**Product**
A tabletop humanoid robot kit with 17 driven joints, for dance routines, robot fights and teaching.

**Who needs it**
- School workshops, robot clubs and contest entrants, who buy from specialist dealers and repair the robot themselves.
- Dealers want few kinds of spare part and a kit that a patient beginner can finish with small hand tools.

**Volume and price**
- 300 kits a year.
- Shelf price around 1,000 euros. Tooling must pay for itself in the first year.

**Goals**
- Stand on either foot alone while the other leg steps or kicks.
- Hold 0.1 kg in each hand with the arm stretched out.
- Swing a stretched arm through a right angle within half a second.
- Let the user pose a limb by hand and store that pose.
- Run a routine for 30 minutes on one charge.

**Limits**
- Height standing upright: 420 mm at most.
- Mass ready to run: 2.1 kg at most.

**Abuse**
- Used indoors on dry tables and hall floors. It will fall over often.
- A knock of 55 N on the chest or the back leaves no permanent bend.
- A joint that is blocked at full power, or forced back by hand, does not bend the frame.
- One switch cuts power to every drive, also if a switch wire breaks.

**Must fit**
- The 7.2 V nickel-metal hydride chargers that our schools own, which take an XT30 plug (two poles, 5 mm apart).
- Our heartbeat emblem appears on the chest.

**Our shop and suppliers**
We have mills, lathes, a laser, a press brake, welding, filament and resin printers and a powder-coating line. Outside firms supply mouldings, castings, stampings, rubber and foam parts, circuit boards, cable sets and catalogue hardware.

The designer's answer:

**Where the 17 joints go**

Standing on one foot with a level sole takes five joints a leg: hip roll, hip pitch, knee, ankle pitch and ankle roll. Three an arm (shoulder pitch, shoulder roll, elbow) and one for the head make 17. Leg yaw would help turning, but it would cost both elbows. I keep the elbows and accept that the robot turns by slipping its soles.

**One servo for every joint**

I plan the loads with 1.9 kg, of which each leg is about 0.4 kg.

- Hip roll, one foot, torso upright: 9.81 × (1.1 × 0.0315 + 0.4 × 0.063) = 0.59 N m, and about 0.7 with the free leg held wide.
- Knee, one foot: it carries about 1.66 kg. With the knee 61 mm off the line of weight that is 1.0 N m.
- Shoulder, arm level: 0.1 kg at 138 mm gives 0.14 N m, and the arm itself about 0.09.

A double-shaft bus servo with 1.47 N m at stall covers all of these for short times. Its maker gives no continuous rating, so I assume a third of stall, 0.5 N m. Stronger hip servos would hold an upright one-leg pose for longer, but they add a second spare and a second set of brackets. Instead the stored routine leans the torso 11° over the standing foot and stretches that side's arm out. I estimate 0.46 N m at the hip then, still to be tested.

Unloaded the servo turns at 375°/s. At 0.23 N m about 84% of that is left, so a right angle takes 0.29 s plus acceleration. Its 275:1 metal gears can be driven backwards and a potentiometer reads the output, which gives posing by hand.

**Holding each servo at both ends**

Hanging every limb on its horn alone saves parts, but all side load then goes into the servo's short output shaft. With a free disc on the opposite pivot, a sideways moment of 1 N m becomes a couple of only 22 N across the 45 mm between the discs. Fourteen joints get this disc and a U-shaped yoke. The head and the two shoulder pitch joints carry less than the legs and hang on the horn.

Only the horn drives, so its cheek twists the yoke's web. At the outer row of holes 16.2 mm of width is left: 3 × 1470 / (16.2 × 2²) = 68 MPa in 2 mm sheet. In 1.5 mm it would be 121 MPa, above the 110 MPa or so at which 5052-H32 yields in shear. Yokes are therefore 2 mm. Brackets screwed to both faces of a servo share the torque and stay at 1.5 mm.

**Bent sheet instead of moulds**

Ten moulds at, say, 5,000 euros would put 167 euros on each of the first 300 kits. Laser-cut, bent and powder-coated sheet needs only drilling jigs, so the price aim decides for it. Steel loses on mass: even at 1.5 mm, the 14 yokes alone would add about 0.2 kg and use up the limit.

Every inside bend radius equals the sheet's thickness. Brackets are 40.8 mm wide inside for a 40.4 mm servo, which leaves room for the coat and the brake's scatter; the screws draw the walls in. Knee guards and foot mounts are countersunk in a jig after bending, so that the screws' cones locate the servos without play.

**Legs within 420 mm**

A hip with crossing axes would be shorter, but it needs a special block. Two yokes bolted web to web put the axes 48 mm apart and use a piece that I already have. The ankle is made the same way, shifted by 9.9 mm through the web's outer holes. Shin and upper arm are a yoke and a servo holder back to back, 65 mm between axes.

The thigh holds two servos. If the knee servo stood upright behind the hip servo, its yoke would stand 142° from the case's short end at full bend, and it meets the case at about 130°. Tilting the servo 60° forward brings the swing to between 38° one way and 82° the other. The axes are then 61 mm apart, and one knee guard ties both cases together.

Upright, the height is 15.5 + 48 + 65 + 61 + 48 + 143.1 = 380.6 mm.

**Soles that miss each other**

The hips are 63 mm apart and each sole is 85 mm wide. Centred under the ankles the soles would overlap by 22 mm. Set 15.5 mm outward they leave 9 mm between them. The flat that stands on the floor then ends only 24 mm inboard of the ankle roll axis, so the weight must move well across before a foot lifts. Bent rims stiffen the 150 mm length.

**A torso built round its servos**

Front and rear plates clamp the hip servos, side plates carry the shoulder servos, and a deck carries the head. All the bends are in the side plates, so the other three are flat cuts. Pressed-in M3 nuts save the user from holding nuts inside the box.

The pack lies in front in a holder, against foam, and the board stands behind. The chest plate is 1 mm sheet on 20 mm standoffs. Its heartbeat is a 1 mm slit from the same laser cut, which is cheaper than a badge. The back cover is 1.5 mm, because it carries the switch and the receiver.

**Thirty minutes from AA cells**

Six high-rate AA cells give 7.2 V and 2.3 Ah in 180 g. At an estimated average of 3 A, half an hour takes 1.5 Ah. With 0.14 ohm in the circuit the rail falls to 7.2 − 8.5 × 0.14 = 6.0 V at 8.5 A, the servos' lower limit. Five stalled servos are thus the most it can feed; all 17 would ask for 25.5 A.

Each of the board's ten bus sockets feeds two servos at most, because two at stall take the contacts' 3 A. While it is on, the switch holds down the gates of two MOSFETs, so a broken wire also cuts the drives. The pack's XT30 plug is drawn at the cover's lower edge and goes onto the charger.

Leads loop outside the joints with slack for the full ranges. Six ties hold them at pelvis, thighs and side plates, and rubber grommets with a 12 mm bore let the servo and battery plugs through the torso.

**Building and mending it**

The torso grows from the front plate: hip servos, shoulders and deck, pack, then the rear plate over the free plugs. Legs and arms follow, then board, leads, back cover and chest plate. At each yoke the collar of the horn's centre screw enters first as a pilot. A limb comes off again at one yoke, once its leads are unplugged and their tie is cut.

**Check against the brief**

- 17 joints: met.
- Height: met, 381 mm.
- Mass: not shown. The design figure is 1.7 kg; my sum over the links gives 1.9 kg, a guess until the leads and the fitted board are weighed.
- One foot: to be tested. Upright one-leg poses and deep one-leg squats exceed 0.5 N m and are for seconds only; to hold them, hip roll and knee need a stronger servo.
- 0.1 kg in each hand: to be tested; 0.23 N m at the shoulder against the assumed 0.5. The hands do not close, so the load must be hooked or tied on; the buyer is still to be asked.
- Arm speed: to be tested; 0.29 s before acceleration.
- Posing by hand: the hardware allows it; the software that stores the pose isn't shown and must be written.
- 30 minutes: to be tested; 1.5 of 2.3 Ah.
- 55 N on chest and back: to be worked out at the slit and the vents, then tested.
- Blocked joint: yoke webs reach 68 MPa without the peaks at the holes; the whole load path is to be worked out and tested.
- Cut-off: a broken wire releases the gates; the board's circuit must still be drawn to show it.
- Charger and emblem: met, with XT30 poles 5 mm apart and a 65 mm heartbeat.
- Small hand tools: a cross-head screwdriver, a 1.3 mm hex key, small spanners and a cutter for the cable ties; a trial build must show that they reach every screw.
- Falls: not shown; blows on the head and shoulders, each on one horn, must be worked out.
- Few spares: met, with one servo and 13 kinds of sheet piece.
- Price: not costed; parts, work and jigs must be summed before release. One servo type, sheet without moulds and the cut emblem serve it.

Some weak spots stay open. The robot sags without power, which the buyer must still allow, and its joint limits are only programmed, so it needs stops. A yoke passes its idler disc with 0.3 mm to spare once coated and needs a width tolerance. M3 screws find at most 2.4 mm of thread in the pressed-in nuts and need a set torque. The torso plates need tabs: they have no locating features and must be squared by eye. Some screw heads sit close to walls and must be moved if the trial build shows that a screwdriver doesn't fit.

design.py (build123d, millimetres) builds the pieces and their assembly, and ends with product, the parts list, where each made piece names the folder of its shop programs. Its other words: bodies: what moves as one, the first standing still; joins: how the copies of a body hold; joints: a tree, each at 0 in the pose drawn; flexible: thin and springy; cables: drawn only; order: each copy with the way it comes from, and how far; show: about six seconds of the product at work; yearly: how many are made in a year; spec: the ratings, loads, sizes and flows of such a product; drives: what moves each axis; tools: tool points with their payload; balances: it walks, flies, swims or balances. Part 1 of 2:

FILE: design.py
"""Tabletop humanoid with 17 serial-bus servos in a frame of bent aluminium sheet. It faces -y; its left is +x."""

import math

from build123d import *


# ---------------------------------------------------------------- sheet and screws
SHEET = 1.5  # frame; every inside bend radius is one thickness
THICK = 2.0  # yokes, whose webs take a servo's stall torque in torsion
THIN = 1.0  # chest plate
COAT = 0.05  # powder, on each face
M2, M2_PITCH, M2_CLEAR = 2.0, 0.4, 2.4
M2_WIDE = 2.6  # in two bent cheeks that must both meet one servo's threads: room for the coat and the brake's scatter
M3, M3_PITCH, M3_CLEAR, M3_CLOSE = 3.0, 0.5, 3.6, 3.2  # in coated sheet, and in board and horn
PITCH, PAN_HEAD = {M2: M2_PITCH, M3: M3_PITCH}, {M2: (4, 1.6), M3: (5.6, 2.4)}  # ISO 7045
SUNK_HEAD, COUNTERSINK, SUNK_HOLE = 4.5, 4.8, 2.8  # ISO 10642 M2
SUNK_DEPTH = (COUNTERSINK - SUNK_HEAD) / 2  # the head ends so far under the surface
SHORT_SCREW, LONG_SCREW, CENTRE_SCREW = 5, 6, 6
WAFER_HEAD = (7, 1)  # of an idler's screw
CLINCH_HOLE, CLINCH_NUT, CLINCH_SHANK = 4.2, (6.3, 1.5), 0.9  # self-clinching nuts and standoffs M3
GROMMET_HOLE, GROMMET_BORE, GROMMET_FLANGE = 16, 12, (21, 2)
TIE_BUNDLE, TIE_STRAP, TIE_HEAD = 5.5, (2.5, 1), (5, 4.7, 3.6)  # cable tie 2.5 x 100
TIE_SLOT, TIE_BRIDGE, TIE_STAND = (2.5, 3.5), 2.5, 0.8  # a tie goes round its leads and a bridge of sheet; its middle stands off the sheet
TIE_OFFSET = (TIE_BRIDGE + TIE_SLOT[0]) / 2  # from a bridge's middle to its slot's

# ---------------------------------------------------------------- servo: z is its axis, the case reaches out along +x
SERVO_NOSE, SERVO_TAIL, SERVO_WIDTH, SERVO_HEIGHT = 9.5, 31, 20, 40.4
SERVO_FACE = SERVO_HEIGHT / 2
SERVO_SEAMS = (11, -7.5)  # gear cover and rear cover
SEAT = SERVO_HEIGHT + 0.4  # inside a bent bracket: room for the coat and for the brake's scatter; the screws draw its walls in
SEAT_FACE = SEAT / 2 + SHEET
SPLINE, SPLINE_ROOT, SPLINE_TEETH, SPLINE_TOP = 5.9, 5.4, 25, 23.5  # standard 25T output
JOURNAL, JOURNAL_FOOT = 6, 13
PIVOT, COLLAR, COLLAR_HEIGHT = 6, 13, 0.4
DISC, DISC_THICKNESS, DISC_FACE, DISC_CIRCLE = 20, 3.5, 24.5, 14  # horn and idler
PIVOT_END, IDLER_WELL = DISC_FACE - 1.4, (7.8, 1.6)  # the idler's screw lies wholly in the well
DISC_HOLES = [(DISC_CIRCLE / 2, 0), (0, DISC_CIRCLE / 2), (-DISC_CIRCLE / 2, 0), (0, -DISC_CIRCLE / 2)]
FIX_CENTRE, FIX_DEPTH = 21.5, 5.5  # three holes of the disc pattern in each face of the case
FIX_END = (FIX_CENTRE + DISC_CIRCLE / 2, 0)
FIX_LEFT, FIX_RIGHT = (FIX_CENTRE, DISC_CIRCLE / 2), (FIX_CENTRE, -DISC_CIRCLE / 2)
FIX_HOLES = [FIX_LEFT, FIX_RIGHT, FIX_END]
CASE_SCREWS = [(x, y) for x in (-6.5, FIX_END[0]) for y in (-7, 7)]
SOCKET_X, SOCKET_Z = 5, -13  # a bus socket in each broad side
SERVO_STALL, SERVO_SPEED = 1.47, 375  # N m, degrees a second
VOLTS, SERVO_AMPS = 7.2, 1.5  # at stall
SERVO_RATED = 0.5  # N m; the maker states none, so a third of stall is an estimate

# ---------------------------------------------------------------- plugs: Molex SPOX 2.5 for the bus, Amass XT30 for the pack
SPOX_PITCH, SPOX_PIN, SPOX_HOLE = 2.5, 0.6, 0.85
PLUG_THICKNESS, PLUG_LENGTH, PLUG_DEPTH, PLUG_GRIP = 3.4, 7, 5, 0.06
SPOX_HEIGHT, SPOX_BACK, SPOX_MOUTH = 4.9, 1.3, 6.6
XT_PITCH, XT_PIN, XT_HOLE, XT_MOUTH = 5, 1.6, 1.9, 13.1  # the mouth, from the pins
XT_BODY, XT_NOSE, XT_GRIP, XT_BULLET = (9.9, 5.2, 9), (8.5, 3.8, 6.4), 9, 2
XT_LUG, XT_LUG_HOLE, XT_LUG_SPAN, XT_LUG_AT = 0.7, 1.0, 11, 10

# ---------------------------------------------------------------- main switch: a 15 x 10.5 snap-in rocker, its leads soldered on and sleeved
SWITCH_L, SWITCH_W, SWITCH_RIM = 15, 10.5, 1.5
SWITCH_CUT_L, SWITCH_CUT_W, SWITCH_PANEL_MIN, SWITCH_PANEL_MAX = 13.5, 8.5, 0.8, 2
SWITCH_DEPTH, SWITCH_TILT = 10.5, 11
SWITCH_TAB_W, SWITCH_TAB_L, SWITCH_TABS = 2.8, 6, [[0, 0], [5, 0]]

# ---------------------------------------------------------------- brackets
CHEEK = 21  # width of every yoke and holder
CENTRE_HOLE = 8
YOKE_INSIDE, YOKE_REACH = 2 * DISC_FACE, 24  # reach: from the axis to the outside of the web
HOLDER_REACH = 41  # from the servo's axis
WEB_PITCH = DISC_CIRCLE / math.sqrt(2)  # the disc pattern, turned by 45 degrees
WEB_HOLES = [(x * WEB_PITCH / 2, y * WEB_PITCH / 2) for x in (-1, 1) for y in (-1, 1)]
CROSS = 2 * YOKE_REACH  # between the two axes of a hip or an ankle
LIMB = YOKE_REACH + HOLDER_REACH  # shin and upper arm

# ---------------------------------------------------------------- thigh: the hip servo points down it, the knee servo forward and up
KNEE_BACK, KNEE_DOWN, KNEE_SERVO_TILT = 23, 56.5, 60
THIGH_RAKE = math.degrees(math.atan2(KNEE_BACK, KNEE_DOWN))
GUARD_FRONT, GUARD_REAR = 11, 12  # inside of the face, and the sides' rear edges, from the hip axis
GUARD_TOP, GUARD_BOTTOM, GUARD_HEEL = 17.5, 55.5, 46.5
GUARD_LUG, GUARD_LUG_HEIGHT = 5, 10  # behind each side, for the tie of the knee's and the ankle's feed
THIGH_TIE = (GUARD_REAR + GUARD_LUG - TIE_BRIDGE / 2, -GUARD_TOP - GUARD_LUG_HEIGHT / 2)

# ---------------------------------------------------------------- foot
ANKLE_HEIGHT = 15.5
MOUNT_FROM, MOUNT_TO, MOUNT_TOP = 11.5, 32.5, 4
SOLE_LENGTH, SOLE_WIDTH, SOLE_TOE, SOLE_CORNER = 150, 85, 41, 11
SOLE_OUT, SOLE_AHEAD = 15.5, WEB_PITCH  # its middle, from the ankle roll servo
RIM_HEIGHT, RIM_SLOPE, RIM_LOW, RIM_NOTCH, RIM_NOTCH_SLOPE = 11, 10, 7.5, 52, 4
SOLE_SCREW_PITCH, SOLE_SCREW_SPAN = 12, 22
SOLE_PAD_HOLES = (64, 129)

# ---------------------------------------------------------------- hand, from the elbow
HAND_BACK, HAND_ROOT, HAND_PALM, HAND_KNUCKLE = 10.5, 14.5, 48, 73
THUMB_WIDTH, THUMB_END = 8, 65
FINGER_WIDTH, FINGER_LENGTH, FINGER_BEND = 40, 23, 50
FINGER_SLOT, FINGER_SLOT_LENGTH, FINGER_PITCH = 5.5, 16, 11
HAND_WINDOW, HAND_HOLE, HAND_HOLE_AT = [(8, 24), (8, 45), (0, 53)], 7, 63
HAND_RELIEF = 2  # round-ended, between the sides and the wider finger plate

# ---------------------------------------------------------------- torso, from the middle between the hip roll axes
HIP_X = 31.5
SHOULDER_X, SHOULDER_Z = 87, 76  # the roll axis
SHOULDER_SERVO_X = SHOULDER_X - YOKE_REACH - DISC_FACE
SIDE_X = SHOULDER_SERVO_X + SERVO_FACE  # inside of a side plate
INSIDE_Y = SERVO_FACE + COAT  # inside of the front and the rear plate, whose coat lies on the hip servos
FLANGE_Y = INSIDE_Y - 2 * COAT  # outside of a side plate's flanges
TORSO_X, TORSO_Y = SIDE_X + SHEET, INSIDE_Y + SHEET  # outside of the frame
WAIST_Z, DECK_Z = 40, 94
DECK_TOP, DECK_GAP = DECK_Z + SHEET, 0.5  # the deck hangs from the side plates, clear of the front and the rear plate
PELVIS_FLANK = [(41, 6), (45, 8), (52, 34)]
PELVIS_BOTTOM, PELVIS_CLEAR = -7.5, 12
PELVIS_HOLES, PELVIS_SPARE_Z = (10, -2), 13.5
KEY_SLOT, KEY_SLOT_END = 5.5, 23.5
FRAME_SCREW_X, FRAME_SCREW_Z, HOLDER_SCREW_Z = 52, (45, 85), 64
SIDE_FLANGE, SIDE_FLANGE_TOP, SIDE_TAB, SIDE_TAB_WIDTH = 14, 90, 15, 32
DECK_SCREW_X, DECK_SCREW_Y = 50, 11
HEAD_Y = 3
LEAD_X = SHOULDER_SERVO_X + SOCKET_Z  # in line with a shoulder servo's sockets
SHOULDER_GROMMET, WAIST_GROMMET, PACK_GROMMET = (LEAD_X, 73), (10.8, 28.5), (0, 6)
PELVIS_TIE, SIDE_TIE_SLOT = (15.5, 12), 2

# ---------------------------------------------------------------- covers
COVER_POST, POST_FLATS, POST_THREAD = 20, 4, 5  # hexagon standoffs M2
BOARD_POST = 8  # from the rear plate's inner face
BACK_POST, BACK_POST_FLATS, BACK_POST_STUD, UNDERCUT = 12, 5.5, 6, 1.5 * M3_PITCH  # male-female standoffs M3, from the board to the back cover
COVER_Y = TORSO_Y + COVER_POST  # inside of the chest plate
COVER_GAP = 0.3  # from a cover's sides to the frame
CHEST_FLAT, CHEST_FACET = 45.5, 30  # half width, and the facets' angle
CHEST_TIP_Z, CHEST_CORNER_Z, CHEST_SIDE_Z = 13.5, 31, 35
COLLAR_NOTCH = (43, 10)
CHEST_SCREWS = [(-35.5, 84), (35.5, 84), (0, 21)]
STRAP_SLOT, STRAP_SLOT_Y, STRAP_SLOT_Z = (3, 25), 27, 63
HEARTBEAT, HEARTBEAT_Z, HEARTBEAT_WIDTH = [(-32, 0), (-10, 0), (-5, 8), (4, -8.5), (8.5, 0), (32, 0)], 62.5, 1.0
BACK_TOP = 90
VENT, VENT_PITCH, VENTS, VENT_AT = (3, 13), (7, 17), (4, 2), (-21, 65)
SWITCH_AT = (4.5, 79)  # beside the receiver, which keeps the floor off it in a fall
RECEIVER, RECEIVER_AT = (36, 44, 18), (38, 56)
RECEIVER_SCREW_SPAN = 24

# ---------------------------------------------------------------- battery and board
CELL, CELL_LENGTH, CELLS, SLEEVE, CELL_END = 14.5, 50.5, 6, 0.25, 0.5  # AA cells; a weld tab and an insulator lie on each end
PACK_WIDTH, PACK_HEIGHT, PACK_THICKNESS = CELLS * CELL + 2 * SLEEVE, CELL_LENGTH + 2 * (CELL_END + SLEEVE), CELL + 2 * SLEEVE
PACK_Z, PACK_GAP = 54, 2  # behind the chest plate; the holder's lips stop it 1.2 short of the chest's standoffs
PACK_Y = TORSO_Y + PACK_GAP + PACK_THICKNESS / 2
PAD, PAD_THICKNESS, PAD_Z = (36, 26), 3, 60  # squeezed by a third, to the gap
CRADLE_WALL, CRADLE_PLAY = 22, 0.5  # height of the holder's walls, and its room round the pack
CRADLE_LIP, CRADLE_LIP_X = (18, 10), 23  # two under the pack and two over it
BOARD, BOARD_THICKNESS, BOARD_CORNER, BOARD_Z = (92, 48), 1.6, 2, 64
BOARD_NOTCH = (11, 18)  # in the upper edge, for the switch's tabs
BOARD_SCREWS = [(x, z) for x in (-41.5, 41.5) for z in (58, 83)]
BACK_SCREWS = [BOARD_SCREWS[k] for k in (0, 1, 3)]  # the fourth standoff props the cover under the receiver
BOARD_Y = INSIDE_Y + BOARD_POST
BACK_Y = BOARD_Y + BOARD_THICKNESS + BACK_POST  # inside of the back cover
SIDES = {"left": 1, "right": -1}
LEG_FEEDS, ARM_FEED_Z = {"hip": 14.5, "knee": 26, "ankle": 37.5}, 70.5
BOARD_FOOT, BOARD_TOP = BOARD_Z - BOARD[1] / 2, BOARD_Z + BOARD[1] / 2
# name: its kind, the torso's x and z of its mouth, and its turn on the board from looking down
BOARD_SOCKETS = {
    **{f"{name} {joint}": ("Bus", side * x, BOARD_FOOT, 0) for name, side in SIDES.items() for joint, x in LEG_FEEDS.items()},
    **{f"{name} arm": ("Bus", side * BOARD[0] / 2, ARM_FEED_Z, -90 * side) for name, side in SIDES.items()},
    "head": ("Bus", 17.5, BOARD_TOP, 180), "right shoulder": ("Bus", -29, BOARD_TOP, 180),
    "receiver": ("Receiver", 30, BOARD_TOP, 180), "switch": ("Switch", -6, BOARD_TOP, 180), "battery": ("Battery", 0, BOARD_FOOT, 0),
}
# the servos on each bus socket, in the order of its leads: two at most, whose stall current its 3 A contacts bear
CHAINS = {
    **{f"{name} {feed}": [f"{name} {joint}" for joint in chain] for name in SIDES for feed, chain in (
        ("hip", ("hip roll", "hip pitch")), ("knee", ("knee",)), ("ankle", ("ankle pitch", "ankle roll")), ("arm", ("shoulder roll", "elbow")))},
    "head": ["head", "left shoulder pitch"], "right shoulder": ["right shoulder pitch"],
}
SPOX_WAYS = {"Bus": 3, "Receiver": 4, "Switch": 2}
USB_AT, USB_PEG, USB_PEG_SPAN = (-17, 83), 1.0, 4.4  # a USB mini-B socket that opens upward

# Each range is one axis's own. Where two limbs could meet inside them (sole on sole, hand on hip), the stored routine keeps them apart.
RANGES = {
    "head": (-90, 90), "shoulder pitch": (-100, 100), "shoulder roll": (0, 170), "elbow": (-90, 90),
    "hip roll": (-10, 60), "hip pitch": (-30, 90), "knee": (0, 120), "ankle pitch": (-55, 55), "ankle roll": (-30, 30),
}
LEAN_BACK, LEAN_RIGHT, HEAD_TURN = 7, 2, -4
ARM_POSE = {"left": (11, 110, 12), "right": (-2, 70.5, -55)}  # forward, out, elbow out
LEG_POSE = {"left": (14, 4.5, 32.5), "right": (8.5, 25.5, None)}  # out, forward, knee; the right knee bends until both soles stand
ARM_JOINTS, LEG_JOINTS = ("shoulder pitch", "shoulder roll", "elbow"), ("hip roll", "hip pitch", "knee", "ankle pitch", "ankle roll")

UP, DOWN = (Align.CENTER, Align.CENTER, Align.MIN), (Align.CENTER, Align.CENTER, Align.MAX)
FROM_BEND, FLIP = (Align.CENTER, Align.MIN), Rot(180, 0, 0)


# ================================================================ sheet features
def bend(wall, at, heading, width, angle=90, thickness=SHEET):
    """Adds a bend to the edge of a wall, whose middle is at and which looks toward heading. Gives the next wall's plane, with y away from the bend."""
    edge = wall.location * Pos(*at) * Rot(0, 0, heading - 90)
    pivot = 2 * thickness if angle > 0 else -thickness
    with BuildSketch(Plane(edge * Rot(90, 0, 0)), mode=Mode.PRIVATE) as section:
        Rectangle(width, thickness, align=FROM_BEND)
    revolve(section.sketch, Axis((0, 0, pivot), (math.copysign(1, angle), 0, 0)).located(edge), abs(angle))
    return Plane(edge * Pos(0, 0, pivot) * Rot(angle, 0, 0) * Pos(0, 0, -pivot))


def holes(points, diameter=M2_CLEAR):
    with Locations(*points):
        Circle(diameter / 2, mode=Mode.SUBTRACT)


def countersinks(wall, points):
    """From the underside of a wall. They are drilled in a jig after bending, and their cones locate the piece without play."""
    with Locations(*[wall.location * Pos(*p) * FLIP for p in points]):
        CounterSinkHole(SUNK_HOLE / 2, COUNTERSINK / 2, SHEET, 90)


def tie_slots(points, rotation=0):
    with Locations(*points):
        RectangleRounded(*TIE_SLOT, 0.5, rotation=rotation, mode=Mode.SUBTRACT)


def outline(*points, mode=Mode.ADD):
    """A polygon, whichever way round its corners are listed."""
    turning = sum(a[0] * b[1] - b[0] * a[1] for a, b in zip(points, points[1:] + points[:1]))
    Polygon(*(points if turning > 0 else points[::-1]), align=None, mode=mode)


def both_sides(points):
    """The right half of an outline, and its mirror image."""
    return [*points, *[(-x, y) for x, y in reversed(points) if x]]


def corners(sketch, *points):
    return [min(sketch.vertices(), key=lambda v: math.dist((v.X, v.Y), p)) for p in points]


def on_thigh(point):
    """A point of the knee servo's face, as (back, up) from the hip axis."""
    along = Vector(0, 1).rotate(Axis.Z, KNEE_SERVO_TILT)
    p = Vector(KNEE_BACK, -KNEE_DOWN) + along * point[0] + along.rotate(Axis.Z, -90) * point[1]
    return p.X, p.Y


GUARD_SCREWS = [(FIX_LEFT[1], -FIX_LEFT[0]), (0, -FIX_END[0]), on_thigh(FIX_LEFT), on_thigh(FIX_END)]
GUARD_NEAR_BEND = on_thigh(CASE_SCREWS[2])


# ================================================================ made pieces
def u_bracket(inside, reach, web_holes, thickness):
    """Two round-ended cheeks on a web. The origin lies between the cheeks' centre holes, the web toward +x."""
    web, flat, rise = Plane((reach, 0, 0), x_dir=(0, 0, 1), z_dir=(-1, 0, 0)), inside - 2 * thickness, reach - 2 * thickness
    with BuildPart() as bracket:
        with BuildSketch(web):
            Rectangle(flat, CHEEK)
            holes([(0, 0)], CENTRE_HOLE)
            holes(web_holes)
        extrude(amount=thickness)
        for way, heading in ((1, 0), (-1, 180)):
            with BuildSketch(bend(web, (way * flat / 2, 0), heading, CHEEK, 90, thickness)):
                Rectangle(CHEEK, rise, align=FROM_BEND)
                with Locations((0, rise)):
                    Circle(CHEEK / 2)
                    holes([(0, 0)], CENTRE_HOLE)
                    holes(DISC_HOLES, M2_WIDE)
            extrude(amount=thickness)
    return bracket.part


def make_yoke():
    # the outer holes of the web take the ankle's offset
    return u_bracket(YOKE_INSIDE, YOKE_REACH, WEB_HOLES + [(3 * x, y) for x, y in WEB_HOLES], THICK)


def make_servo_holder():
    return u_bracket(SEAT, HOLDER_REACH - FIX_CENTRE, WEB_HOLES, SHEET)


def make_knee_guard():
    """The thigh's frame. The origin lies on the hip pitch axis."""
    middle, height, flat = -(GUARD_TOP + GUARD_BOTTOM) / 2, GUARD_BOTTOM - GUARD_TOP, SEAT - 2 * SHEET
    face = Plane((0, -GUARD_FRONT - SHEET, middle), x_dir=(-1, 0, 0), z_dir=(0, 1, 0))
    with BuildPart() as guard:
        with BuildSketch(face):
            Rectangle(flat, height)
        extrude(amount=SHEET)
        for way, heading in ((1, 0), (-1, 180)):
            place = lambda back, up: (-way * (up - middle), back + GUARD_FRONT - SHEET)
            lug, lug_foot = GUARD_REAR + GUARD_LUG, -GUARD_TOP - GUARD_LUG_HEIGHT
            rear = [place(lug, -GUARD_TOP), place(lug, lug_foot), place(GUARD_REAR, lug_foot - GUARD_LUG), place(GUARD_REAR, -GUARD_HEEL)]
            wall = bend(face, (way * flat / 2, 0), heading, height)
            with BuildSketch(wall) as side:
                outline(place(SHEET - GUARD_FRONT, -GUARD_TOP), *rear, place(SHEET - GUARD_FRONT, -GUARD_BOTTOM))
                fillet(corners(side, *rear), 2)
                holes([place(*GUARD_NEAR_BEND)])
                tie_slots([place(THIGH_TIE[0] - TIE_OFFSET, THIGH_TIE[1])], 90)
            extrude(amount=SHEET)
            countersinks(wall, [place(*p) for p in GUARD_SCREWS])
    return guard.part


MOUNT_SCREWS = [FIX_RIGHT, FIX_END]
SOLE_SCREWS = [(x, y * SOLE_SCREW_SPAN / 2) for x in (0, SOLE_SCREW_PITCH) for y in (-1, 1)]


def make_foot_mount():
    """The origin is the ankle roll servo's."""
    middle, length, flat, floor = (MOUNT_FROM + MOUNT_TO) / 2, MOUNT_TO - MOUNT_FROM, SEAT - 2 * SHEET, SHEET - ANKLE_HEIGHT
    base = Plane((middle, 0, floor))
    with BuildPart() as mount:
        with BuildSketch(base):
            Rectangle(length, flat)
            holes([(x + SOLE_OUT - middle, y) for x, y in SOLE_SCREWS])
        extrude(amount=SHEET)
        for way in (1, -1):
            wall = bend(base, (0, way * flat / 2), way * 90, length)
            with BuildSketch(wall) as tab:
                Rectangle(length, MOUNT_TOP - floor - 2 * SHEET, align=FROM_BEND)
                fillet(tab.vertices().group_by(Axis.Y)[-1], 1)
            extrude(amount=SHEET)
            countersinks(wall, [(way * (x - middle), z - floor - 2 * SHEET) for x, z in MOUNT_SCREWS])
    return mount.part


def make_sole():
    """It has the screw holes for a left and for a right foot."""
    half, rim = SOLE_WIDTH / 2 - 2 * SHEET, SOLE_LENGTH - 2 * SOLE_CORNER
    high, low = RIM_HEIGHT - 2 * SHEET, RIM_LOW - 2 * SHEET
    with BuildPart() as sole:
        with BuildSketch() as plate:
            toe = [(SOLE_TOE / 2, -SOLE_LENGTH / 2), (half, -rim / 2), (half, rim / 2), (SOLE_TOE / 2, SOLE_LENGTH / 2)]
            outline(*both_sides(toe))
            fillet(corners(plate, *both_sides([toe[0], toe[-1]])), 5)
            with GridLocations(*SOLE_PAD_HOLES, 2, 2):
                holes([(0, 0)])
        extrude(amount=SHEET)
        for way, heading in ((1, 0), (-1, 180)):
            with BuildSketch(bend(Plane.XY, (way * half, 0), heading, rim)):
                outline(*both_sides([(rim / 2, 0), (rim / 2 - RIM_SLOPE, high)]))
                with Locations((-way * SOLE_AHEAD, 0)):  # room for the ankle
                    outline(*both_sides([(RIM_NOTCH / 2 - RIM_NOTCH_SLOPE, low), (RIM_NOTCH / 2, high)]), mode=Mode.SUBTRACT)
            extrude(amount=SHEET)
        countersinks(Plane((0, SOLE_AHEAD, 0)), {(way * x, y) for x, y in SOLE_SCREWS for way in (1, -1)})
    return sole.part


def make_hand():
    """A channel round the elbow servo, with a thumb on each side and a plate of four fingers. The origin lies on the elbow, the back toward +x."""
    back = Plane((HAND_BACK + SHEET, 0, 0), x_dir=(0, 1, 0), z_dir=(-1, 0, 0))
    flat, middle, depth = SEAT - 2 * SHEET, (HAND_ROOT + HAND_PALM) / 2, HAND_BACK - SHEET + SERVO_WIDTH / 2
    with BuildPart() as hand:
        with BuildSketch(back) as plate:
            notch = HAND_PALM + HAND_RELIEF
            outline(*both_sides([(flat / 2, HAND_ROOT), (flat / 2, notch), (FINGER_WIDTH / 2, notch), (FINGER_WIDTH / 2, HAND_KNUCKLE)]))
            holes(both_sides([(flat / 2, HAND_PALM + HAND_RELIEF / 2)]), HAND_RELIEF)
            outline(*both_sides(HAND_WINDOW), mode=Mode.SUBTRACT)
            fillet(corners(plate, *both_sides(HAND_WINDOW)), 1)
            holes([(0, HAND_HOLE_AT)], HAND_HOLE)
        extrude(amount=SHEET)
        with BuildSketch(bend(back, (0, HAND_KNUCKLE), 90, FINGER_WIDTH, FINGER_BEND)) as fingers:
            Rectangle(FINGER_WIDTH, FINGER_LENGTH, align=FROM_BEND)
            fillet(fingers.vertices().group_by(Axis.Y)[-1], 1.5)
            with Locations((0, FINGER_LENGTH / 2)), GridLocations(FINGER_PITCH, 0, 3, 1):
                RectangleRounded(FINGER_SLOT, FINGER_SLOT_LENGTH, 1, mode=Mode.SUBTRACT)
        extrude(amount=SHEET)
        for way, heading in ((1, 0), (-1, 180)):
            place = lambda along, out: (-way * (along - middle), HAND_BACK - SHEET - out)
            edge, thumb = HAND_BACK - SHEET, THUMB_WIDTH - SERVO_WIDTH / 2
            rounded = [place(HAND_ROOT, edge - depth), place(THUMB_END, edge - depth), place(THUMB_END, thumb), place(HAND_PALM, thumb)]
            with BuildSketch(bend(back, (way * flat / 2, middle), heading, HAND_PALM - HAND_ROOT)) as side:
                outline(place(HAND_ROOT, edge), *rounded, place(HAND_PALM, edge))
                fillet(corners(side, *rounded), 1.5)
                holes([place(*p) for p in FIX_HOLES], M2_WIDE)
                holes([place(*p) for p in CASE_SCREWS[2:]])
            extrude(amount=SHEET)
    return hand.part


HIP_SCREWS = [(side * HIP_X + y, x) for side in (1, -1) for x, y in FIX_HOLES]
FRAME_SCREWS = [(side * FRAME_SCREW_X, z) for side in (1, -1) for z in FRAME_SCREW_Z]
CRADLE_SCREWS = both_sides([(FRAME_SCREW_X, HOLDER_SCREW_Z)])
FRONT_GROMMETS, REAR_GROMMETS = [(-WAIST_GROMMET[0], WAIST_GROMMET[1])], both_sides([PACK_GROMMET, WAIST_GROMMET, SHOULDER_GROMMET])


def torso_wall():
    """The sketch that the front and the rear plate share. Its x and y are the torso's x and z."""
    with BuildSketch(mode=Mode.PRIVATE) as wall:
        pelvis = [(HIP_X - PELVIS_CLEAR, PELVIS_BOTTOM), (HIP_X - PELVIS_CLEAR, 0), *PELVIS_FLANK, (PELVIS_FLANK[-1][0], WAIST_Z)]
        outline(*both_sides([*pelvis, (TORSO_X, WAIST_Z), (TORSO_X, DECK_Z - DECK_GAP)]))
        with Locations(*both_sides([(HIP_X, 0)])):
            Circle(PELVIS_CLEAR, mode=Mode.SUBTRACT)
            RectangleRounded(KEY_SLOT, 2 * KEY_SLOT_END, 1, mode=Mode.SUBTRACT)
            holes([(FIX_LEFT[1], PELVIS_SPARE_Z), (FIX_RIGHT[1], PELVIS_SPARE_Z)])
        fillet(wall.vertices().group_by(Axis.Y)[0], 1.5)
        holes(both_sides([PELVIS_HOLES]) + HIP_SCREWS)
        holes(FRAME_SCREWS + CRADLE_SCREWS, M3_CLEAR)
    return wall.sketch


def make_front_plate():
    with BuildPart() as plate:
        with BuildSketch():
            add(torso_wall())
            holes(CHEST_SCREWS)
            holes(FRONT_GROMMETS, GROMMET_HOLE)
        extrude(amount=SHEET)
    return plate.part


def make_rear_plate():
    with BuildPart() as plate:
        with BuildSketch():
            add(torso_wall())
            holes(BOARD_SCREWS, CLINCH_HOLE)
            holes(REAR_GROMMETS, GROMMET_HOLE)
            tie_slots(both_sides([(PELVIS_TIE[0] + way * TIE_OFFSET, PELVIS_TIE[1]) for way in (1, -1)]))
        extrude(amount=SHEET)
    return plate.part


def make_side_plate():
    """Carries a shoulder servo and joins the front plate, the rear plate and the deck. Drawn as the left one, in the torso's coordinates."""
    wall = Plane((TORSO_X, 0, 0), x_dir=(0, -1, 0), z_dir=(-1, 0, 0))
    flat, top, middle, root = FLANGE_Y - 2 * SHEET, DECK_TOP - SHEET, (WAIST_Z + SIDE_FLANGE_TOP) / 2, TORSO_X - 2 * SHEET
    with BuildPart() as plate:
        with BuildSketch(wall):
            outline(*both_sides([(flat, WAIST_Z), (flat, SIDE_FLANGE_TOP), (SIDE_TAB_WIDTH / 2, SIDE_FLANGE_TOP), (SIDE_TAB_WIDTH / 2, top)]))
            with Locations((0, SHOULDER_Z)):
                Circle(DISC / 2 + 1, mode=Mode.SUBTRACT)
                RectangleRounded(KEY_SLOT, DISC - 2, 1, align=(Align.CENTER, Align.MAX), mode=Mode.SUBTRACT)
                holes([(y, -x) for x, y in FIX_HOLES])
            with Locations((0, WAIST_Z + TIE_BRIDGE)):  # for the tie of the arm's feed
                RectangleRounded(TIE_SLOT[1], SIDE_TIE_SLOT, 0.5, align=FROM_BEND, mode=Mode.SUBTRACT)
        extrude(amount=SHEET)
        with BuildSketch(bend(wall, (0, top), 90, SIDE_TAB_WIDTH)) as tab:
            Rectangle(SIDE_TAB_WIDTH, SIDE_TAB - 2 * SHEET, align=FROM_BEND)
            fillet(tab.vertices().group_by(Axis.Y)[-1], 2)
            holes(both_sides([(DECK_SCREW_Y, root - DECK_SCREW_X)]), M3_CLEAR)
        extrude(amount=SHEET)
        for way, heading in ((1, 0), (-1, 180)):
            with BuildSketch(bend(wall, (way * flat, middle), heading, SIDE_FLANGE_TOP - WAIST_Z)) as flange:
                Rectangle(SIDE_FLANGE_TOP - WAIST_Z, SIDE_FLANGE - 2 * SHEET, align=FROM_BEND)
                fillet(flange.vertices().group_by(Axis.Y)[-1], 2)
                holes([(-way * (z - middle), root - FRAME_SCREW_X) for z in (*FRAME_SCREW_Z, HOLDER_SCREW_Z)], CLINCH_HOLE)
            extrude(amount=SHEET)
    return plate.part


DECK_SCREWS = [(x * DECK_SCREW_X, y * DECK_SCREW_Y) for x in (1, -1) for y in (1, -1)]


def make_deck():
    with BuildPart() as deck:
        with BuildSketch():
            RectangleRounded(2 * (SIDE_X - SHEET), 2 * TORSO_Y, 1.5)
            with Locations((0, HEAD_Y)):
                holes([(0, 0)], CENTRE_HOLE)
                holes(DISC_HOLES)
            holes(DECK_SCREWS, CLINCH_HOLE)
        extrude(amount=SHEET)
    return deck.part


def strap_slot(at):
    with Locations(at):
        SlotOverall(STRAP_SLOT[1], STRAP_SLOT[0], mode=Mode.SUBTRACT)


def make_chest_plate():
    """Its y is the torso's z and its x runs against the torso's; its outer face lies on z = 0."""
    facet = math.radians(CHEST_FACET)
    first, second = 2 * THIN * math.tan(facet / 2), 2 * THIN * math.tan((math.pi / 2 - facet) / 2)  # what each bend takes off a wall
    slant = (TORSO_X - CHEST_FLAT) / math.cos(facet)
    half, run = CHEST_FLAT - first, slant - first - second
    root = COVER_Y + THIN - slant * math.sin(facet) - second  # where the sides begin
    with BuildPart() as chest:
        with BuildSketch() as front:
            outline(*both_sides([(0, CHEST_TIP_Z), (half, CHEST_CORNER_Z), (half, DECK_Z), (COLLAR_NOTCH[0] / 2, DECK_Z), (0, DECK_Z - COLLAR_NOTCH[1])]))
            fillet(corners(front, (0, CHEST_TIP_Z), (0, DECK_Z - COLLAR_NOTCH[1])), 2)
            holes(CHEST_SCREWS)
            with BuildLine(mode=Mode.PRIVATE) as beat:
                Polyline(*[(-x, HEARTBEAT_Z + z) for x, z in HEARTBEAT])
                slit = offset(amount=HEARTBEAT_WIDTH / 2)
            make_face(slit.edges(), mode=Mode.SUBTRACT)
        extrude(amount=THIN)
        for way, heading in ((1, 0), (-1, 180)):
            middle, upper = (DECK_Z + CHEST_CORNER_Z) / 2, (DECK_Z + CHEST_SIDE_Z) / 2
            place = lambda z, out: (-way * (z - middle), out)
            wing = bend(Plane.XY, (way * half, middle), heading, DECK_Z - CHEST_CORNER_Z, CHEST_FACET, THIN)
            with BuildSketch(wing):
                outline(place(CHEST_CORNER_Z, 0), place(CHEST_SIDE_Z, run), place(DECK_Z, run), place(DECK_Z, 0))
            extrude(amount=THIN)
            with BuildSketch(bend(wing, place(upper, run), 90, DECK_Z - CHEST_SIDE_Z, 90 - CHEST_FACET, THIN)) as side:
                Rectangle(DECK_Z - CHEST_SIDE_Z, root - TORSO_Y - COVER_GAP, align=FROM_BEND)
                fillet(side.vertices().group_by(Axis.Y)[-1], 1)
                strap_slot((-way * (STRAP_SLOT_Z - upper), root - STRAP_SLOT_Y))
            extrude(amount=THIN)
    return chest.part


RECEIVER_SCREWS = [(0, RECEIVER_SCREW_SPAN / 2), (0, -RECEIVER_SCREW_SPAN / 2)]


def make_back_cover():
    """Its x and y are the torso's x and z; its inner face lies on z = 0, and the sides rise toward the torso."""
    face, half, root = Plane.XY.offset(-SHEET), TORSO_X - 2 * SHEET, BACK_Y - SHEET
    middle, height = (BACK_TOP + WAIST_Z) / 2, BACK_TOP - WAIST_Z
    with BuildPart() as cover:
        with BuildSketch(face):
            with Locations((0, middle)):
                Rectangle(2 * half, height)
            holes(BACK_SCREWS, M3_CLEAR)
            with Locations(SWITCH_AT):
                Rectangle(SWITCH_CUT_W, SWITCH_CUT_L, mode=Mode.SUBTRACT)
            with Locations(RECEIVER_AT):
                holes(RECEIVER_SCREWS)
            with Locations(VENT_AT), GridLocations(*VENT_PITCH, *VENTS):
                SlotOverall(VENT[1], VENT[0], rotation=90, mode=Mode.SUBTRACT)
        extrude(amount=SHEET)
        for way, heading in ((1, 0), (-1, 180)):
            with BuildSketch(bend(face, (way * half, middle), heading, height)) as side:
                Rectangle(height, root - TORSO_Y - COVER_GAP, align=FROM_BEND)
                fillet(side.vertices().group_by(Axis.Y)[-1], 1)
                strap_slot((-way * (STRAP_SLOT_Z - middle), root - STRAP_SLOT_Y - STRAP_SLOT[0]))
            extrude(amount=SHEET)
    return cover.part


CRADLE_DEPTH = PACK_GAP + PACK_THICKNESS + SHEET


def make_battery_holder():
    """A hat over the pack, with lips under and over it. Its y is the torso's z; its outer face lies on z = 0."""
    half, wall = PACK_WIDTH / 2 + CRADLE_PLAY - SHEET, CRADLE_DEPTH - 4 * SHEET
    low, high, foot = PACK_Z - PACK_HEIGHT / 2 + SHEET, PACK_Z + PACK_HEIGHT / 2 + CRADLE_PLAY - SHEET, half + 3 * SHEET
    lips = [((way * CRADLE_LIP_X, z), heading) for z, heading in ((low, -90), (high, 90)) for way in (1, -1)]
    with BuildPart() as holder:
        with BuildSketch() as face:
            with Locations((0, HOLDER_SCREW_Z)):
                Rectangle(2 * half, CRADLE_WALL)
            for (x, z), _ in lips:
                with Locations((x, (z + HOLDER_SCREW_Z) / 2)):
                    Rectangle(CRADLE_LIP[0], abs(z - HOLDER_SCREW_Z))
            roots = [(x + way * CRADLE_LIP[0] / 2, HOLDER_SCREW_Z + math.copysign(CRADLE_WALL / 2, heading)) for (x, _), heading in lips for way in (1, -1)]
            fillet(corners(face, *roots), 3)
        extrude(amount=SHEET)
        for at, heading in lips:
            with BuildSketch(bend(Plane.XY, at, heading, CRADLE_LIP[0])) as lip:
                Rectangle(*CRADLE_LIP, align=FROM_BEND)
                fillet(lip.vertices().group_by(Axis.Y)[-1], 2)
            extrude(amount=SHEET)
        for way, heading in ((1, 0), (-1, 180)):
            side = bend(Plane.XY, (way * half, HOLDER_SCREW_Z), heading, CRADLE_WALL)
            with BuildSketch(side):
                Rectangle(CRADLE_WALL, wall, align=FROM_BEND)
            extrude(amount=SHEET)
            with BuildSketch(bend(side, (0, wall), 90, CRADLE_WALL, -90)) as flange:
                Rectangle(CRADLE_WALL, FRAME_SCREW_X + 5 - foot, align=FROM_BEND)
                fillet(flange.vertices().group_by(Axis.Y)[-1], 2)
                holes([(0, FRAME_SCREW_X - foot)], M3_CLEAR)
            extrude(amount=SHEET)
    return holder.part


def make_battery_pad():
    with BuildPart() as pad:
        with BuildSketch():
            RectangleRounded(*PAD, 3)
        extrude(amount=PAD_THICKNESS)
    return pad.part


def on_board(x, z):
    """The board is seen from behind, so its x runs against the torso's."""
    return -x, z - BOARD_Z


def socket_place(name):
    """On the board's underside, at the middle of the socket's pins; its mouth looks toward -y."""
    kind, x, z, angle = BOARD_SOCKETS[name]
    return Pos(*on_board(x, z)) * Rot(0, 0, angle) * Pos(0, SPOX_MOUTH if kind in SPOX_WAYS else XT_MOUTH)


XT_PINS, XT_LUGS = both_sides([(XT_PITCH / 2, 0)]), both_sides([(XT_LUG_SPAN / 2, -XT_LUG_AT)])


def make_main_board():
    with BuildPart() as board:
        with BuildSketch():
            RectangleRounded(*BOARD, BOARD_CORNER)
            with Locations(on_board(SWITCH_AT[0], BOARD_TOP)):
                RectangleRounded(BOARD_NOTCH[0], 2 * BOARD_NOTCH[1], BOARD_CORNER, mode=Mode.SUBTRACT)
            holes([on_board(*p) for p in BOARD_SCREWS], M3_CLOSE)
            with Locations(on_board(*USB_AT)), GridLocations(USB_PEG_SPAN, 0, 2, 1):
                holes([(0, 0)], USB_PEG)
            for name, (kind, *_) in BOARD_SOCKETS.items():
                if kind in SPOX_WAYS:
                    with Locations(socket_place(name)), GridLocations(SPOX_PITCH, 0, SPOX_WAYS[kind], 1):
                        holes([(0, 0)], SPOX_HOLE)
            with Locations(socket_place("battery")):
                holes(XT_PINS, XT_HOLE)
                holes(XT_LUGS, XT_LUG_HOLE)
        extrude(amount=BOARD_THICKNESS)
    return board.part


# ================================================================ bought pieces
def servo_socket(side):
    """The floor of a servo's bus socket; z points out of it."""
    return Plane((SOCKET_X, side * (SERVO_WIDTH / 2 - PLUG_DEPTH), SOCKET_Z), x_dir=(-side, 0, 0), z_dir=(0, side, 0)).location


def plug_section(ways, grip=0):
    """A SPOX housing with its two polarising ribs; the contacts and the latch's ramp are left undrawn"""
    Rectangle(ways * SPOX_PITCH + 1 + grip, PLUG_THICKNESS + grip)
    with Locations((0, PLUG_THICKNESS / 2)), GridLocations((ways - 1) * SPOX_PITCH, 0, 2, 1):
        Rectangle(1, 0.8)


def spline_section():
    radii, half_tooth = [SPLINE_ROOT / 2, SPLINE / 2] * SPLINE_TEETH, math.pi / SPLINE_TEETH
    outline(*[(radius * math.cos(k * half_tooth), radius * math.sin(k * half_tooth)) for k, radius in enumerate(radii)])


def make_servo_case():
    """Holds the motor, four metal spur stages, two ball bearings, the potentiometer and the bus driver."""
    length = SERVO_NOSE + SERVO_TAIL
    with BuildPart() as case:
        with BuildSketch() as plan:
            with Locations((length / 2 - SERVO_NOSE, 0)):
                RectangleRounded(length, SERVO_WIDTH, 2)
        extrude(amount=SERVO_FACE, both=True)
        chamfer(case.edges().group_by(Axis.Z)[0] + case.edges().group_by(Axis.Z)[-1], 0.7)
        for z in SERVO_SEAMS:
            with BuildSketch(Plane.XY.offset(z)):
                add(plan.sketch)
                offset(amount=0.5)
                with Locations((length / 2 - SERVO_NOSE, 0)):
                    RectangleRounded(length - 0.6, SERVO_WIDTH - 0.6, 1.7, mode=Mode.SUBTRACT)
            extrude(amount=0.4, mode=Mode.SUBTRACT)
        with Locations((0, 0, SERVO_FACE)):
            Cylinder(COLLAR / 2, COLLAR_HEIGHT, align=UP)
        with Locations((0, 0, JOURNAL_FOOT)):
            Cylinder(JOURNAL / 2 + 0.03, SERVO_FACE, align=UP, mode=Mode.SUBTRACT)
        with Locations((0, 0, -SERVO_FACE)):
            Cylinder(COLLAR / 2, COLLAR_HEIGHT, align=DOWN)
            Cylinder(PIVOT / 2, PIVOT_END - SERVO_FACE, align=DOWN)
            with Locations(*CASE_SCREWS):  # wells of the four case screws
                Cylinder(1.5, 1, align=UP, mode=Mode.SUBTRACT)
        with Locations((0, 0, -PIVOT_END)):
            Cylinder(M3 / 2, CENTRE_SCREW + 1, align=UP, mode=Mode.SUBTRACT)
        for face in (1, -1):
            with Locations(*[(x, y, face * (SERVO_FACE - FIX_DEPTH / 2)) for x, y in FIX_HOLES]):
                Cylinder(M2 / 2, FIX_DEPTH, mode=Mode.SUBTRACT)
            with BuildSketch(Plane(servo_socket(face))):
                plug_section(3)
            extrude(amount=PLUG_DEPTH, mode=Mode.SUBTRACT)
    return case.part


def make_servo_output():
    with BuildPart() as output:
        with Locations((0, 0, JOURNAL_FOOT)):
            Cylinder(JOURNAL / 2, DISC_FACE - DISC_THICKNESS - JOURNAL_FOOT, align=UP)
        with BuildSketch(Plane.XY.offset(SPLINE_TOP)):
            spline_section()
        extrude(amount=DISC_FACE - DISC_THICKNESS - SPLINE_TOP)
        with Locations((0, 0, SPLINE_TOP)):
            Hole(M3 / 2, CENTRE_SCREW)
    return output.part


def disc(bore):
    with BuildPart() as part:
        with Locations((0, 0, DISC_FACE)):
            Cylinder(DISC / 2, DISC_THICKNESS, align=DOWN)
        chamfer(part.edges().group_by(Axis.Z)[-1], 0.5)  # leads the yoke on
        Hole(bore / 2)
        with Locations(*DISC_HOLES):
            Hole(M2 / 2)
    return part.part


def make_horn():
    with BuildPart() as horn:
        add(disc(M3_CLOSE))
        with BuildSketch(Plane.XY.offset(SPLINE_TOP)):
            spline_section()
        extrude(amount=-DISC_THICKNESS, mode=Mode.SUBTRACT)
    return horn.part


def make_idler():
    """It floats on its pivot, captive under its screw's head: pushed in, it lets the yoke pass with 0.4 to spare, and the yoke's screws draw it onto the cheek."""
    with BuildPart() as idler:
        add(disc(PIVOT + 0.1))
        with Locations((0, 0, DISC_FACE)):
            Hole(IDLER_WELL[0] / 2, IDLER_WELL[1])
    return idler.part


def shank(diameter, length):
    tip = 0.6 * PITCH[diameter]
    Cylinder(diameter / 2, length - tip, align=DOWN)
    with Locations((0, 0, -length)):
        Cone(diameter / 2 - tip, diameter / 2, tip, align=UP)


def pan_head(diameter, height):
    with BuildPart(mode=Mode.PRIVATE) as head:
        Cylinder(diameter / 2, height, align=UP)
        fillet(head.edges().group_by(Axis.Z)[-1], height / 2)
        with Locations((0, 0, height)), PolarLocations(0, 2, angular_range=180):  # cross recess
            Box(diameter / 2, diameter / 8, height * 0.6, align=DOWN, mode=Mode.SUBTRACT)
    return head.part


def make_screw(diameter, length):
    with BuildPart() as screw:
        add(pan_head(*PAN_HEAD[diameter]))
        shank(diameter, length)
    return screw.part


def make_centre_screw():
    with BuildPart() as screw:
        add(pan_head(5.2, 2.35))
        Cylinder(7.5 / 2, 0.7, align=UP)
        shank(M3, CENTRE_SCREW)
    return screw.part


def make_idler_screw():
    diameter, height = WAFER_HEAD
    with BuildPart() as screw:
        Cylinder(diameter / 2, height, align=UP)
        chamfer(screw.edges().group_by(Axis.Z)[-1], 0.3)
        shank(M3, CENTRE_SCREW)
        with Locations((0, 0, height)), PolarLocations(0, 2, angular_range=180):  # cross recess
            Box(M3 - 0.4, 0.7, height + 0.4, align=DOWN, mode=Mode.SUBTRACT)
    return screw.part


def make_sunk_screw(length):
    with BuildPart() as screw:
        Cone(M2 / 2, SUNK_HEAD / 2, (SUNK_HEAD - M2) / 2, align=DOWN)
        shank(M2, length)
        with BuildSketch():
            RegularPolygon(1.3 / 2, 6, major_radius=False)
        extrude(amount=-0.8, mode=Mode.SUBTRACT)
    return screw.part


def make_nut():
    with BuildPart() as nut:
        with BuildSketch():
            RegularPolygon(4 / 2, 6, major_radius=False)
            holes([(0, 0)], M2)
        extrude(amount=1.6)
    return nut.part


def make_clinch_nut():
    with BuildPart() as nut:
        Cylinder(CLINCH_NUT[0] / 2, CLINCH_NUT[1], align=UP)
        Cylinder(CLINCH_HOLE / 2, CLINCH_SHANK, align=DOWN)
        Hole(M3 / 2)
    return nut.part


def make_board_standoff():
    """Its hexagon head is pressed flush into the sheet and is left undrawn"""
    with BuildPart() as standoff:
        Cylinder(CLINCH_HOLE / 2, BOARD_POST, align=UP)
        Hole(M3 / 2)
    return standoff.part


def make_cover_standoff():
    with BuildPart() as standoff:
        with BuildSketch():
            RegularPolygon(POST_FLATS / 2, 6, major_radius=False, rotation=30)
        extrude(amount=COVER_POST)
        with Locations(Pos(0, 0, COVER_POST), Rot(180, 0, 0)):
            Hole(M2 / 2, POST_THREAD)
    return standoff.part


def make_back_standoff():
    """Its stud holds the board on a clinch standoff."""
    with BuildPart() as standoff:
        Cylinder(0.59 * BACK_POST_FLATS, BACK_POST, align=UP)
        chamfer(standoff.edges().filter_by(GeomType.CIRCLE), 0.08 * BACK_POST_FLATS)  # turned ends, which cut the hexagon's corners
        with BuildSketch():
            RegularPolygon(BACK_POST_FLATS / 2, 6, major_radius=False, rotation=30)
        extrude(amount=BACK_POST, mode=Mode.INTERSECT)
        with Locations((0, 0, BACK_POST)):
            Cylinder(M3 / 2, BACK_POST_STUD, align=DOWN, mode=Mode.SUBTRACT)
        Cylinder(M3 / 2 - 0.65 * M3_PITCH, UNDERCUT, align=DOWN)
        with Locations((0, 0, -UNDERCUT)):
            Cylinder(M3 / 2, BACK_POST_STUD - UNDERCUT, align=DOWN)
        chamfer(standoff.edges().group_by(Axis.Z)[0], 0.6 * M3_PITCH)
    return standoff.part


def make_grommet():
    """The sheet lies under z = 0."""
    diameter, thickness = GROMMET_FLANGE
    with BuildPart() as grommet:
        with Locations((0, 0, 0), (0, 0, -SHEET - thickness)):
            Cylinder(diameter / 2, thickness, align=UP)
        fillet(grommet.edges().filter_by(GeomType.CIRCLE), 0.8)
        Cylinder(GROMMET_HOLE / 2, SHEET, align=DOWN)
        Hole(GROMMET_BORE / 2)
    return grommet.part


def make_cable_tie():
    """Drawn shut round a bundle along z, its head toward +y and its tail cut off."""
    width, thickness = TIE_STRAP
    with BuildPart() as tie:
        Cylinder(TIE_BUNDLE / 2 + thickness, width)
        with Locations((0, TIE_BUNDLE / 2, 0)):
            Box(TIE_HEAD[0], TIE_HEAD[2], TIE_HEAD[1], align=(Align.MIN, Align.MIN, Align.CENTER))
        Hole(TIE_BUNDLE / 2)
    return tie.part


def make_plug(ways):
    with BuildPart() as plug:
        with BuildSketch():
            plug_section(ways, PLUG_GRIP)
        extrude(amount=PLUG_LENGTH)
        with Locations((0, 0, PLUG_LENGTH)):  # finger grip
            Box(ways * SPOX_PITCH + 2.4, PLUG_THICKNESS + 0.8, PLUG_LENGTH - PLUG_DEPTH, align=DOWN)
    return plug.part


SPOX_FLOOR = Plane((0, PLUG_DEPTH - SPOX_MOUTH, BOARD_THICKNESS + SPOX_HEIGHT / 2), x_dir=(1, 0, 0), z_dir=(0, -1, 0))
XT_FLOOR = Plane((0, XT_NOSE[2] - XT_MOUTH, BOARD_THICKNESS + XT_BODY[1] / 2), x_dir=(1, 0, 0), z_dir=(0, -1, 0))
PIN_TAIL = 1.5


def make_socket(ways):
    """Molex 5268, side entry."""
    with BuildPart() as socket:
        with Locations((0, SPOX_BACK, BOARD_THICKNESS)):
            Box((ways + 1) * SPOX_PITCH - 0.1, SPOX_BACK + SPOX_MOUTH, SPOX_HEIGHT, align=(Align.CENTER, Align.MAX, Align.MIN))
        with BuildSketch(SPOX_FLOOR):
            plug_section(ways)
        extrude(amount=PLUG_DEPTH, mode=Mode.SUBTRACT)
        with Locations((0, 0, -PIN_TAIL)), GridLocations(SPOX_PITCH, 0, ways, 1):
            Cylinder(SPOX_PIN / 2, PIN_TAIL + BOARD_THICKNESS, align=UP)
    return socket.part


def xt_section(width, height):
    """Square at the plus and bevelled at the minus, so that it mates one way only."""
    with BuildSketch(mode=Mode.PRIVATE) as section:
        Rectangle(width, height)
        chamfer(section.vertices().group_by(Axis.X)[0], height / 4)
    return section.sketch

def make_power_header():
    """XT30PW-M, side entry: two bullets in a shroud, on bent pins, and a solder lug at each side."""
    axis = XT_FLOOR.origin.Z
    with BuildPart() as header:
        with BuildSketch(XT_FLOOR.offset(XT_NOSE[2])):
            Rectangle(*XT_BODY[:2])
        extrude(amount=-XT_BODY[2])
        with BuildSketch(XT_FLOOR):
            add(xt_section(*XT_NOSE[:2]))
            holes(XT_PINS, XT_BULLET)
        extrude(amount=XT_NOSE[2], mode=Mode.SUBTRACT)
        with Locations(XT_FLOOR), Locations(*XT_PINS):
            Cylinder(XT_PIN / 2, XT_MOUTH - XT_NOSE[2], align=DOWN)
        with Locations(*[(x, y, -PIN_TAIL) for x, y in XT_PINS]):
            Cylinder(XT_PIN / 2 + 0.05, PIN_TAIL + axis + XT_PIN, align=UP)
        with Locations(*[(x, y, -PIN_TAIL) for x, y in XT_LUGS]):
            Cylinder(XT_LUG / 2, PIN_TAIL + axis, align=UP)
        with Locations((0, -XT_LUG_AT, BOARD_THICKNESS)):
            Box(XT_LUG_SPAN + 2 * XT_LUG, 2 * XT_LUG, XT_LUG / 2, align=UP)
    return header.part


def make_power_plug():
    """XT30U-F; its solder cups lie under a sleeve, which is drawn as part of the grip"""
    with BuildPart() as plug:
        with BuildSketch():
            add(xt_section(XT_NOSE[0] - 0.1, XT_NOSE[1] - 0.1))
            holes(XT_PINS, XT_BULLET - PLUG_GRIP)
        extrude(amount=XT_NOSE[2])
        with BuildSketch(Plane.XY.offset(XT_NOSE[2])):
            add(xt_section(*XT_BODY[:2]))
        extrude(amount=XT_GRIP)
    return plug.part


def make_battery():
    """Six cells side by side in a shrink sleeve."""
    with BuildPart() as pack:
        with BuildSketch():
            SlotOverall(PACK_WIDTH, PACK_THICKNESS)
        extrude(amount=PACK_HEIGHT / 2, both=True)
        fillet(pack.edges().group_by(Axis.Z)[0] + pack.edges().group_by(Axis.Z)[-1], 1.5)
        with GridLocations(CELL, PACK_THICKNESS + 5, CELLS - 1, 2):  # the sleeve sinks in between the cells
            Cylinder(3.2, PACK_HEIGHT, mode=Mode.SUBTRACT)
    return pack.part


def make_receiver():
    with BuildPart() as receiver:
        Box(*RECEIVER, align=UP)
        fillet(receiver.edges().filter_by(Axis.Z), 3)
        chamfer(receiver.edges().group_by(Axis.Z)[-1], 1)
        with Locations(*RECEIVER_SCREWS):
            Cylinder(M2 / 2, SHORT_SCREW, align=UP, mode=Mode.SUBTRACT)
    return receiver.part


def make_switch_housing():
    with BuildPart() as housing:
        with Locations((0, 0, SWITCH_RIM / 2)):
            Box(SWITCH_L, SWITCH_W, SWITCH_RIM)
        fillet(housing.edges().filter_by(Axis.Z), 1)
        chamfer(housing.faces().sort_by(Axis.Z)[-1].edges(), 0.5)
        with Locations((0, 0, -SWITCH_DEPTH / 2)):
            Box(SWITCH_CUT_L - 0.3, SWITCH_CUT_W - 0.3, SWITCH_DEPTH)
        with BuildSketch(Plane.XZ):  # snap wedges at both ends; their slopes take every panel thickness
            end = SWITCH_CUT_L / 2 - 0.2
            Polygon((end, -SWITCH_PANEL_MIN), (end + 0.75, -SWITCH_PANEL_MAX - 0.4), (end, -SWITCH_DEPTH * 0.65), align=None)
            mirror(about=Plane.YZ)
        extrude(amount=SWITCH_CUT_W * 0.22, both=True)
        with Locations((0, 0, -2.5 - SWITCH_L / 10)):  # well for the rocker
            Box(SWITCH_CUT_L - 2.3, SWITCH_CUT_W - 1.7, SWITCH_L, align=(Align.CENTER, Align.CENTER, Align.MIN), mode=Mode.SUBTRACT)
        with Locations(Location((0, 0, SWITCH_RIM / 2), (90, 0, 0))):
            Cylinder(0.65, SWITCH_CUT_W - 0.8, mode=Mode.SUBTRACT)  # the rocker's pivots snap in here
        with Locations(*[(x, y, -SWITCH_DEPTH - SWITCH_TAB_L / 2) for x, y in SWITCH_TABS]):
            Box(0.8, SWITCH_TAB_W, SWITCH_TAB_L)
        with Locations(*[Location((x, y, -SWITCH_DEPTH - SWITCH_TAB_L * 0.6), (0, 90, 0)) for x, y in SWITCH_TABS]):
            Cylinder(SWITCH_TAB_W / 7, 2, mode=Mode.SUBTRACT)
    return housing.part


def make_switch_rocker():
    r, slope = SWITCH_CUT_L / 2 - 1.3, math.tan(math.radians(SWITCH_TILT))
    top = SWITCH_RIM / 2 + 0.3  # height of the V's bottom above the pivot
    with BuildPart() as level:
        with BuildSketch(Plane.XZ):
            Circle(r)
            Polygon((0, top), (r, top + r * slope), (r, -2), (-r, -2), (-r, top + r * slope), align=None, mode=Mode.INTERSECT)
        extrude(amount=SWITCH_CUT_W / 2 - 1, both=True)
        with Locations(Location((0, 0, 0), (90, 0, 0))):
            Cylinder(0.6, SWITCH_CUT_W - 0.9)
        with BuildSketch(Plane(Location((0.55 * r, 0, top + 0.55 * r * slope), (0, -SWITCH_TILT, 0)))):
            Rectangle(r * 0.4, 0.6)  # I: on
        extrude(amount=-0.2, mode=Mode.SUBTRACT)
        with BuildSketch(Plane(Location((-0.55 * r, 0, top + 0.55 * r * slope), (0, SWITCH_TILT, 0)))):
            Circle(r * 0.2)  # O: off
            Circle(r * 0.2 - 0.5, mode=Mode.SUBTRACT)
        extrude(amount=-0.2, mode=Mode.SUBTRACT)
    with BuildPart() as rocker:  # drawn off, its O end pressed
        with Locations(Location((0, 0, SWITCH_RIM / 2), (0, -SWITCH_TILT, 0))):
            add(level.part)
    return rocker.part


# ================================================================ where everything goes
X, Y, Z = Vector(1, 0, 0), Vector(0, 1, 0), Vector(0, 0, 1)
places, bodies, joints, drives, joins, frames, sockets = {}, {"torso": []}, [], [], [], {}, {}
plugging, ties = [], []  # what waits until the limbs hang on the torso


def frame(origin, along, axis):
    return Plane(origin, x_dir=along, z_dir=axis).location


def turn(axis, angle):
    return Location((0, 0, 0), tuple(axis), angle)


def point(place, p=(0, 0, 0)):
    return [round(v, 4) for v in (place * Pos(*p)).position]


def direction(place, way=Z):
    return [round(v, 6) for v in (place * Pos(*way)).position - place.position]


def leg_frames(torso, side, out, forward, knee):
    """Hip, thigh, shin, ankle and foot, and the two ankle angles that keep the sole level."""
    hip = torso * Pos(side * HIP_X, 0, 0) * turn(-side * Y, out)
    thigh = hip * Pos(0, 0, -CROSS) * turn(-X, forward + THIGH_RAKE)
    shin = thigh * Pos(0, KNEE_BACK, -KNEE_DOWN) * turn(X, THIGH_RAKE + knee)
    up = Vector(direction(shin.inverse()))
    pitch, roll = math.degrees(math.atan2(up.Y, up.Z)), -side * math.degrees(math.asin(up.X))
    ankle = shin * Pos(0, 0, -LIMB) * turn(-X, pitch)
    foot = ankle * Pos(0, WEB_PITCH, -CROSS) * turn(-side * Y, roll)
    return (hip, thigh, shin, ankle, foot), (out, forward, knee, pitch, roll)


def knee_for(torso, side, out, forward, height):
    """The bend of the knee that brings the ankle roll axis to this height."""
    bent = [forward + LEAN_BACK, RANGES["knee"][1]]
    for _ in range(30):
        knee = sum(bent) / 2
        bent[leg_frames(torso, side, out, forward, knee)[0][-1].position.Z > height] = knee
    return knee


def stance():
    """The torso's place and both legs' angles, with both soles on the floor."""
    lean = Rot(0, -LEAN_RIGHT, 0) * Rot(-LEAN_BACK, 0, 0)
    torso, right = Pos(0, 0, ANKLE_HEIGHT - leg_frames(lean, 1, *LEG_POSE["left"])[0][-1].position.Z) * lean, LEG_POSE["right"][:2]
    return torso, {"left": LEG_POSE["left"], "right": (*right, knee_for(torso, -1, *right, ANKLE_HEIGHT))}


TORSO, LEG_ANGLES = stance()
frames["torso"] = TORSO


def put(piece, body, place):
    places.setdefault(piece, []).append(place)
    name = f"{piece}-{len(places[piece])}"
    bodies.setdefault(body, []).append(name)
    return name


def step(names, place, way=Z, travel=40):
    return {"put": names, "from": direction(place, way), "travel": travel}


def group(name, steps, place=None, way=Z, travel=60):
    """Built aside, then brought in; without a place it is the first of what follows."""
    return [{"group": name, "steps": steps}, step(["@" + name], place, way, travel) if place else {"put": ["@" + name]}]


def fasten(body, face, points, piece="Screw M2x5"):
    return step([put(piece, body, face * Pos(*p)) for p in points], face, travel=25)


def fasten_both(body, place, points, outside=SEAT_FACE, piece="Screw M2x6"):
    """The same holes in both faces of a servo."""
    return [fasten(body, place * Pos(0, 0, outside), points, piece), fasten(body, place * FLIP * Pos(0, 0, outside), [(x, -y) for x, y in points], piece)]


def fit_into(sheet, face, points, piece, join, way=Z):
    """Clinch parts and grommets, which hold themselves in a sheet of the torso."""
    copies = [put(piece, "torso", face * Pos(*p)) for p in points]
    joins.extend([copy, sheet, join] for copy in copies)
    return step(copies, face, way, 10)


def plug(name, body, floor, piece="Bus plug", host=None, length=PLUG_LENGTH):
    copy = put(piece, body, floor)
    joins.append([copy, host, "press"])  # a friction latch, which the fingers undo
    sockets[name] = (body, floor * Pos(0, 0, length))
    return step([copy], floor, travel=25)


def tie(body, place, sheet):
    ties.append(put("Cable tie", body, place))
    joins.append([ties[-1], sheet, "tie"])


def servo(name, on, moves, case, horn, axis, angle, open_sides, hidden_sides=(), idler=True):
    """One axis. case and horn: (body, place). Gives the steps that make its servo ready, with a lead in each socket that is out of reach later."""
    parts = [put("Servo case", *case), put("Servo output", *horn)]
    low, high = RANGES[name.removeprefix("left ").removeprefix("right ")]
    joints.append({"name": name, "type": "hinge", "on": on, "moves": moves, "at": point(case[1]), "axis": axis, "range": [round(low - angle, 1), round(high - angle, 1)]})
    drives.append({"joint": name, "by": parts, "rated": SERVO_RATED, "peak": SERVO_STALL, "speed": SERVO_SPEED})
    steps = [{"put": parts}, step([put("Horn", *horn)], case[1], travel=15)]
    if idler:
        steps.append(step([put("Idler disc", horn[0], horn[1] * FLIP)], case[1], -Z, 15))
        steps.append(fasten(case[0], case[1] * FLIP * Pos(0, 0, PIVOT_END), [(0, 0)], "Idler screw"))
    plugs = lambda sides: [plug((name, side), case[0], case[1] * servo_socket(side), host=parts[0]) for side in sides]
    plugging.extend(plugs(open_sides))
    return steps + plugs(hidden_sides)
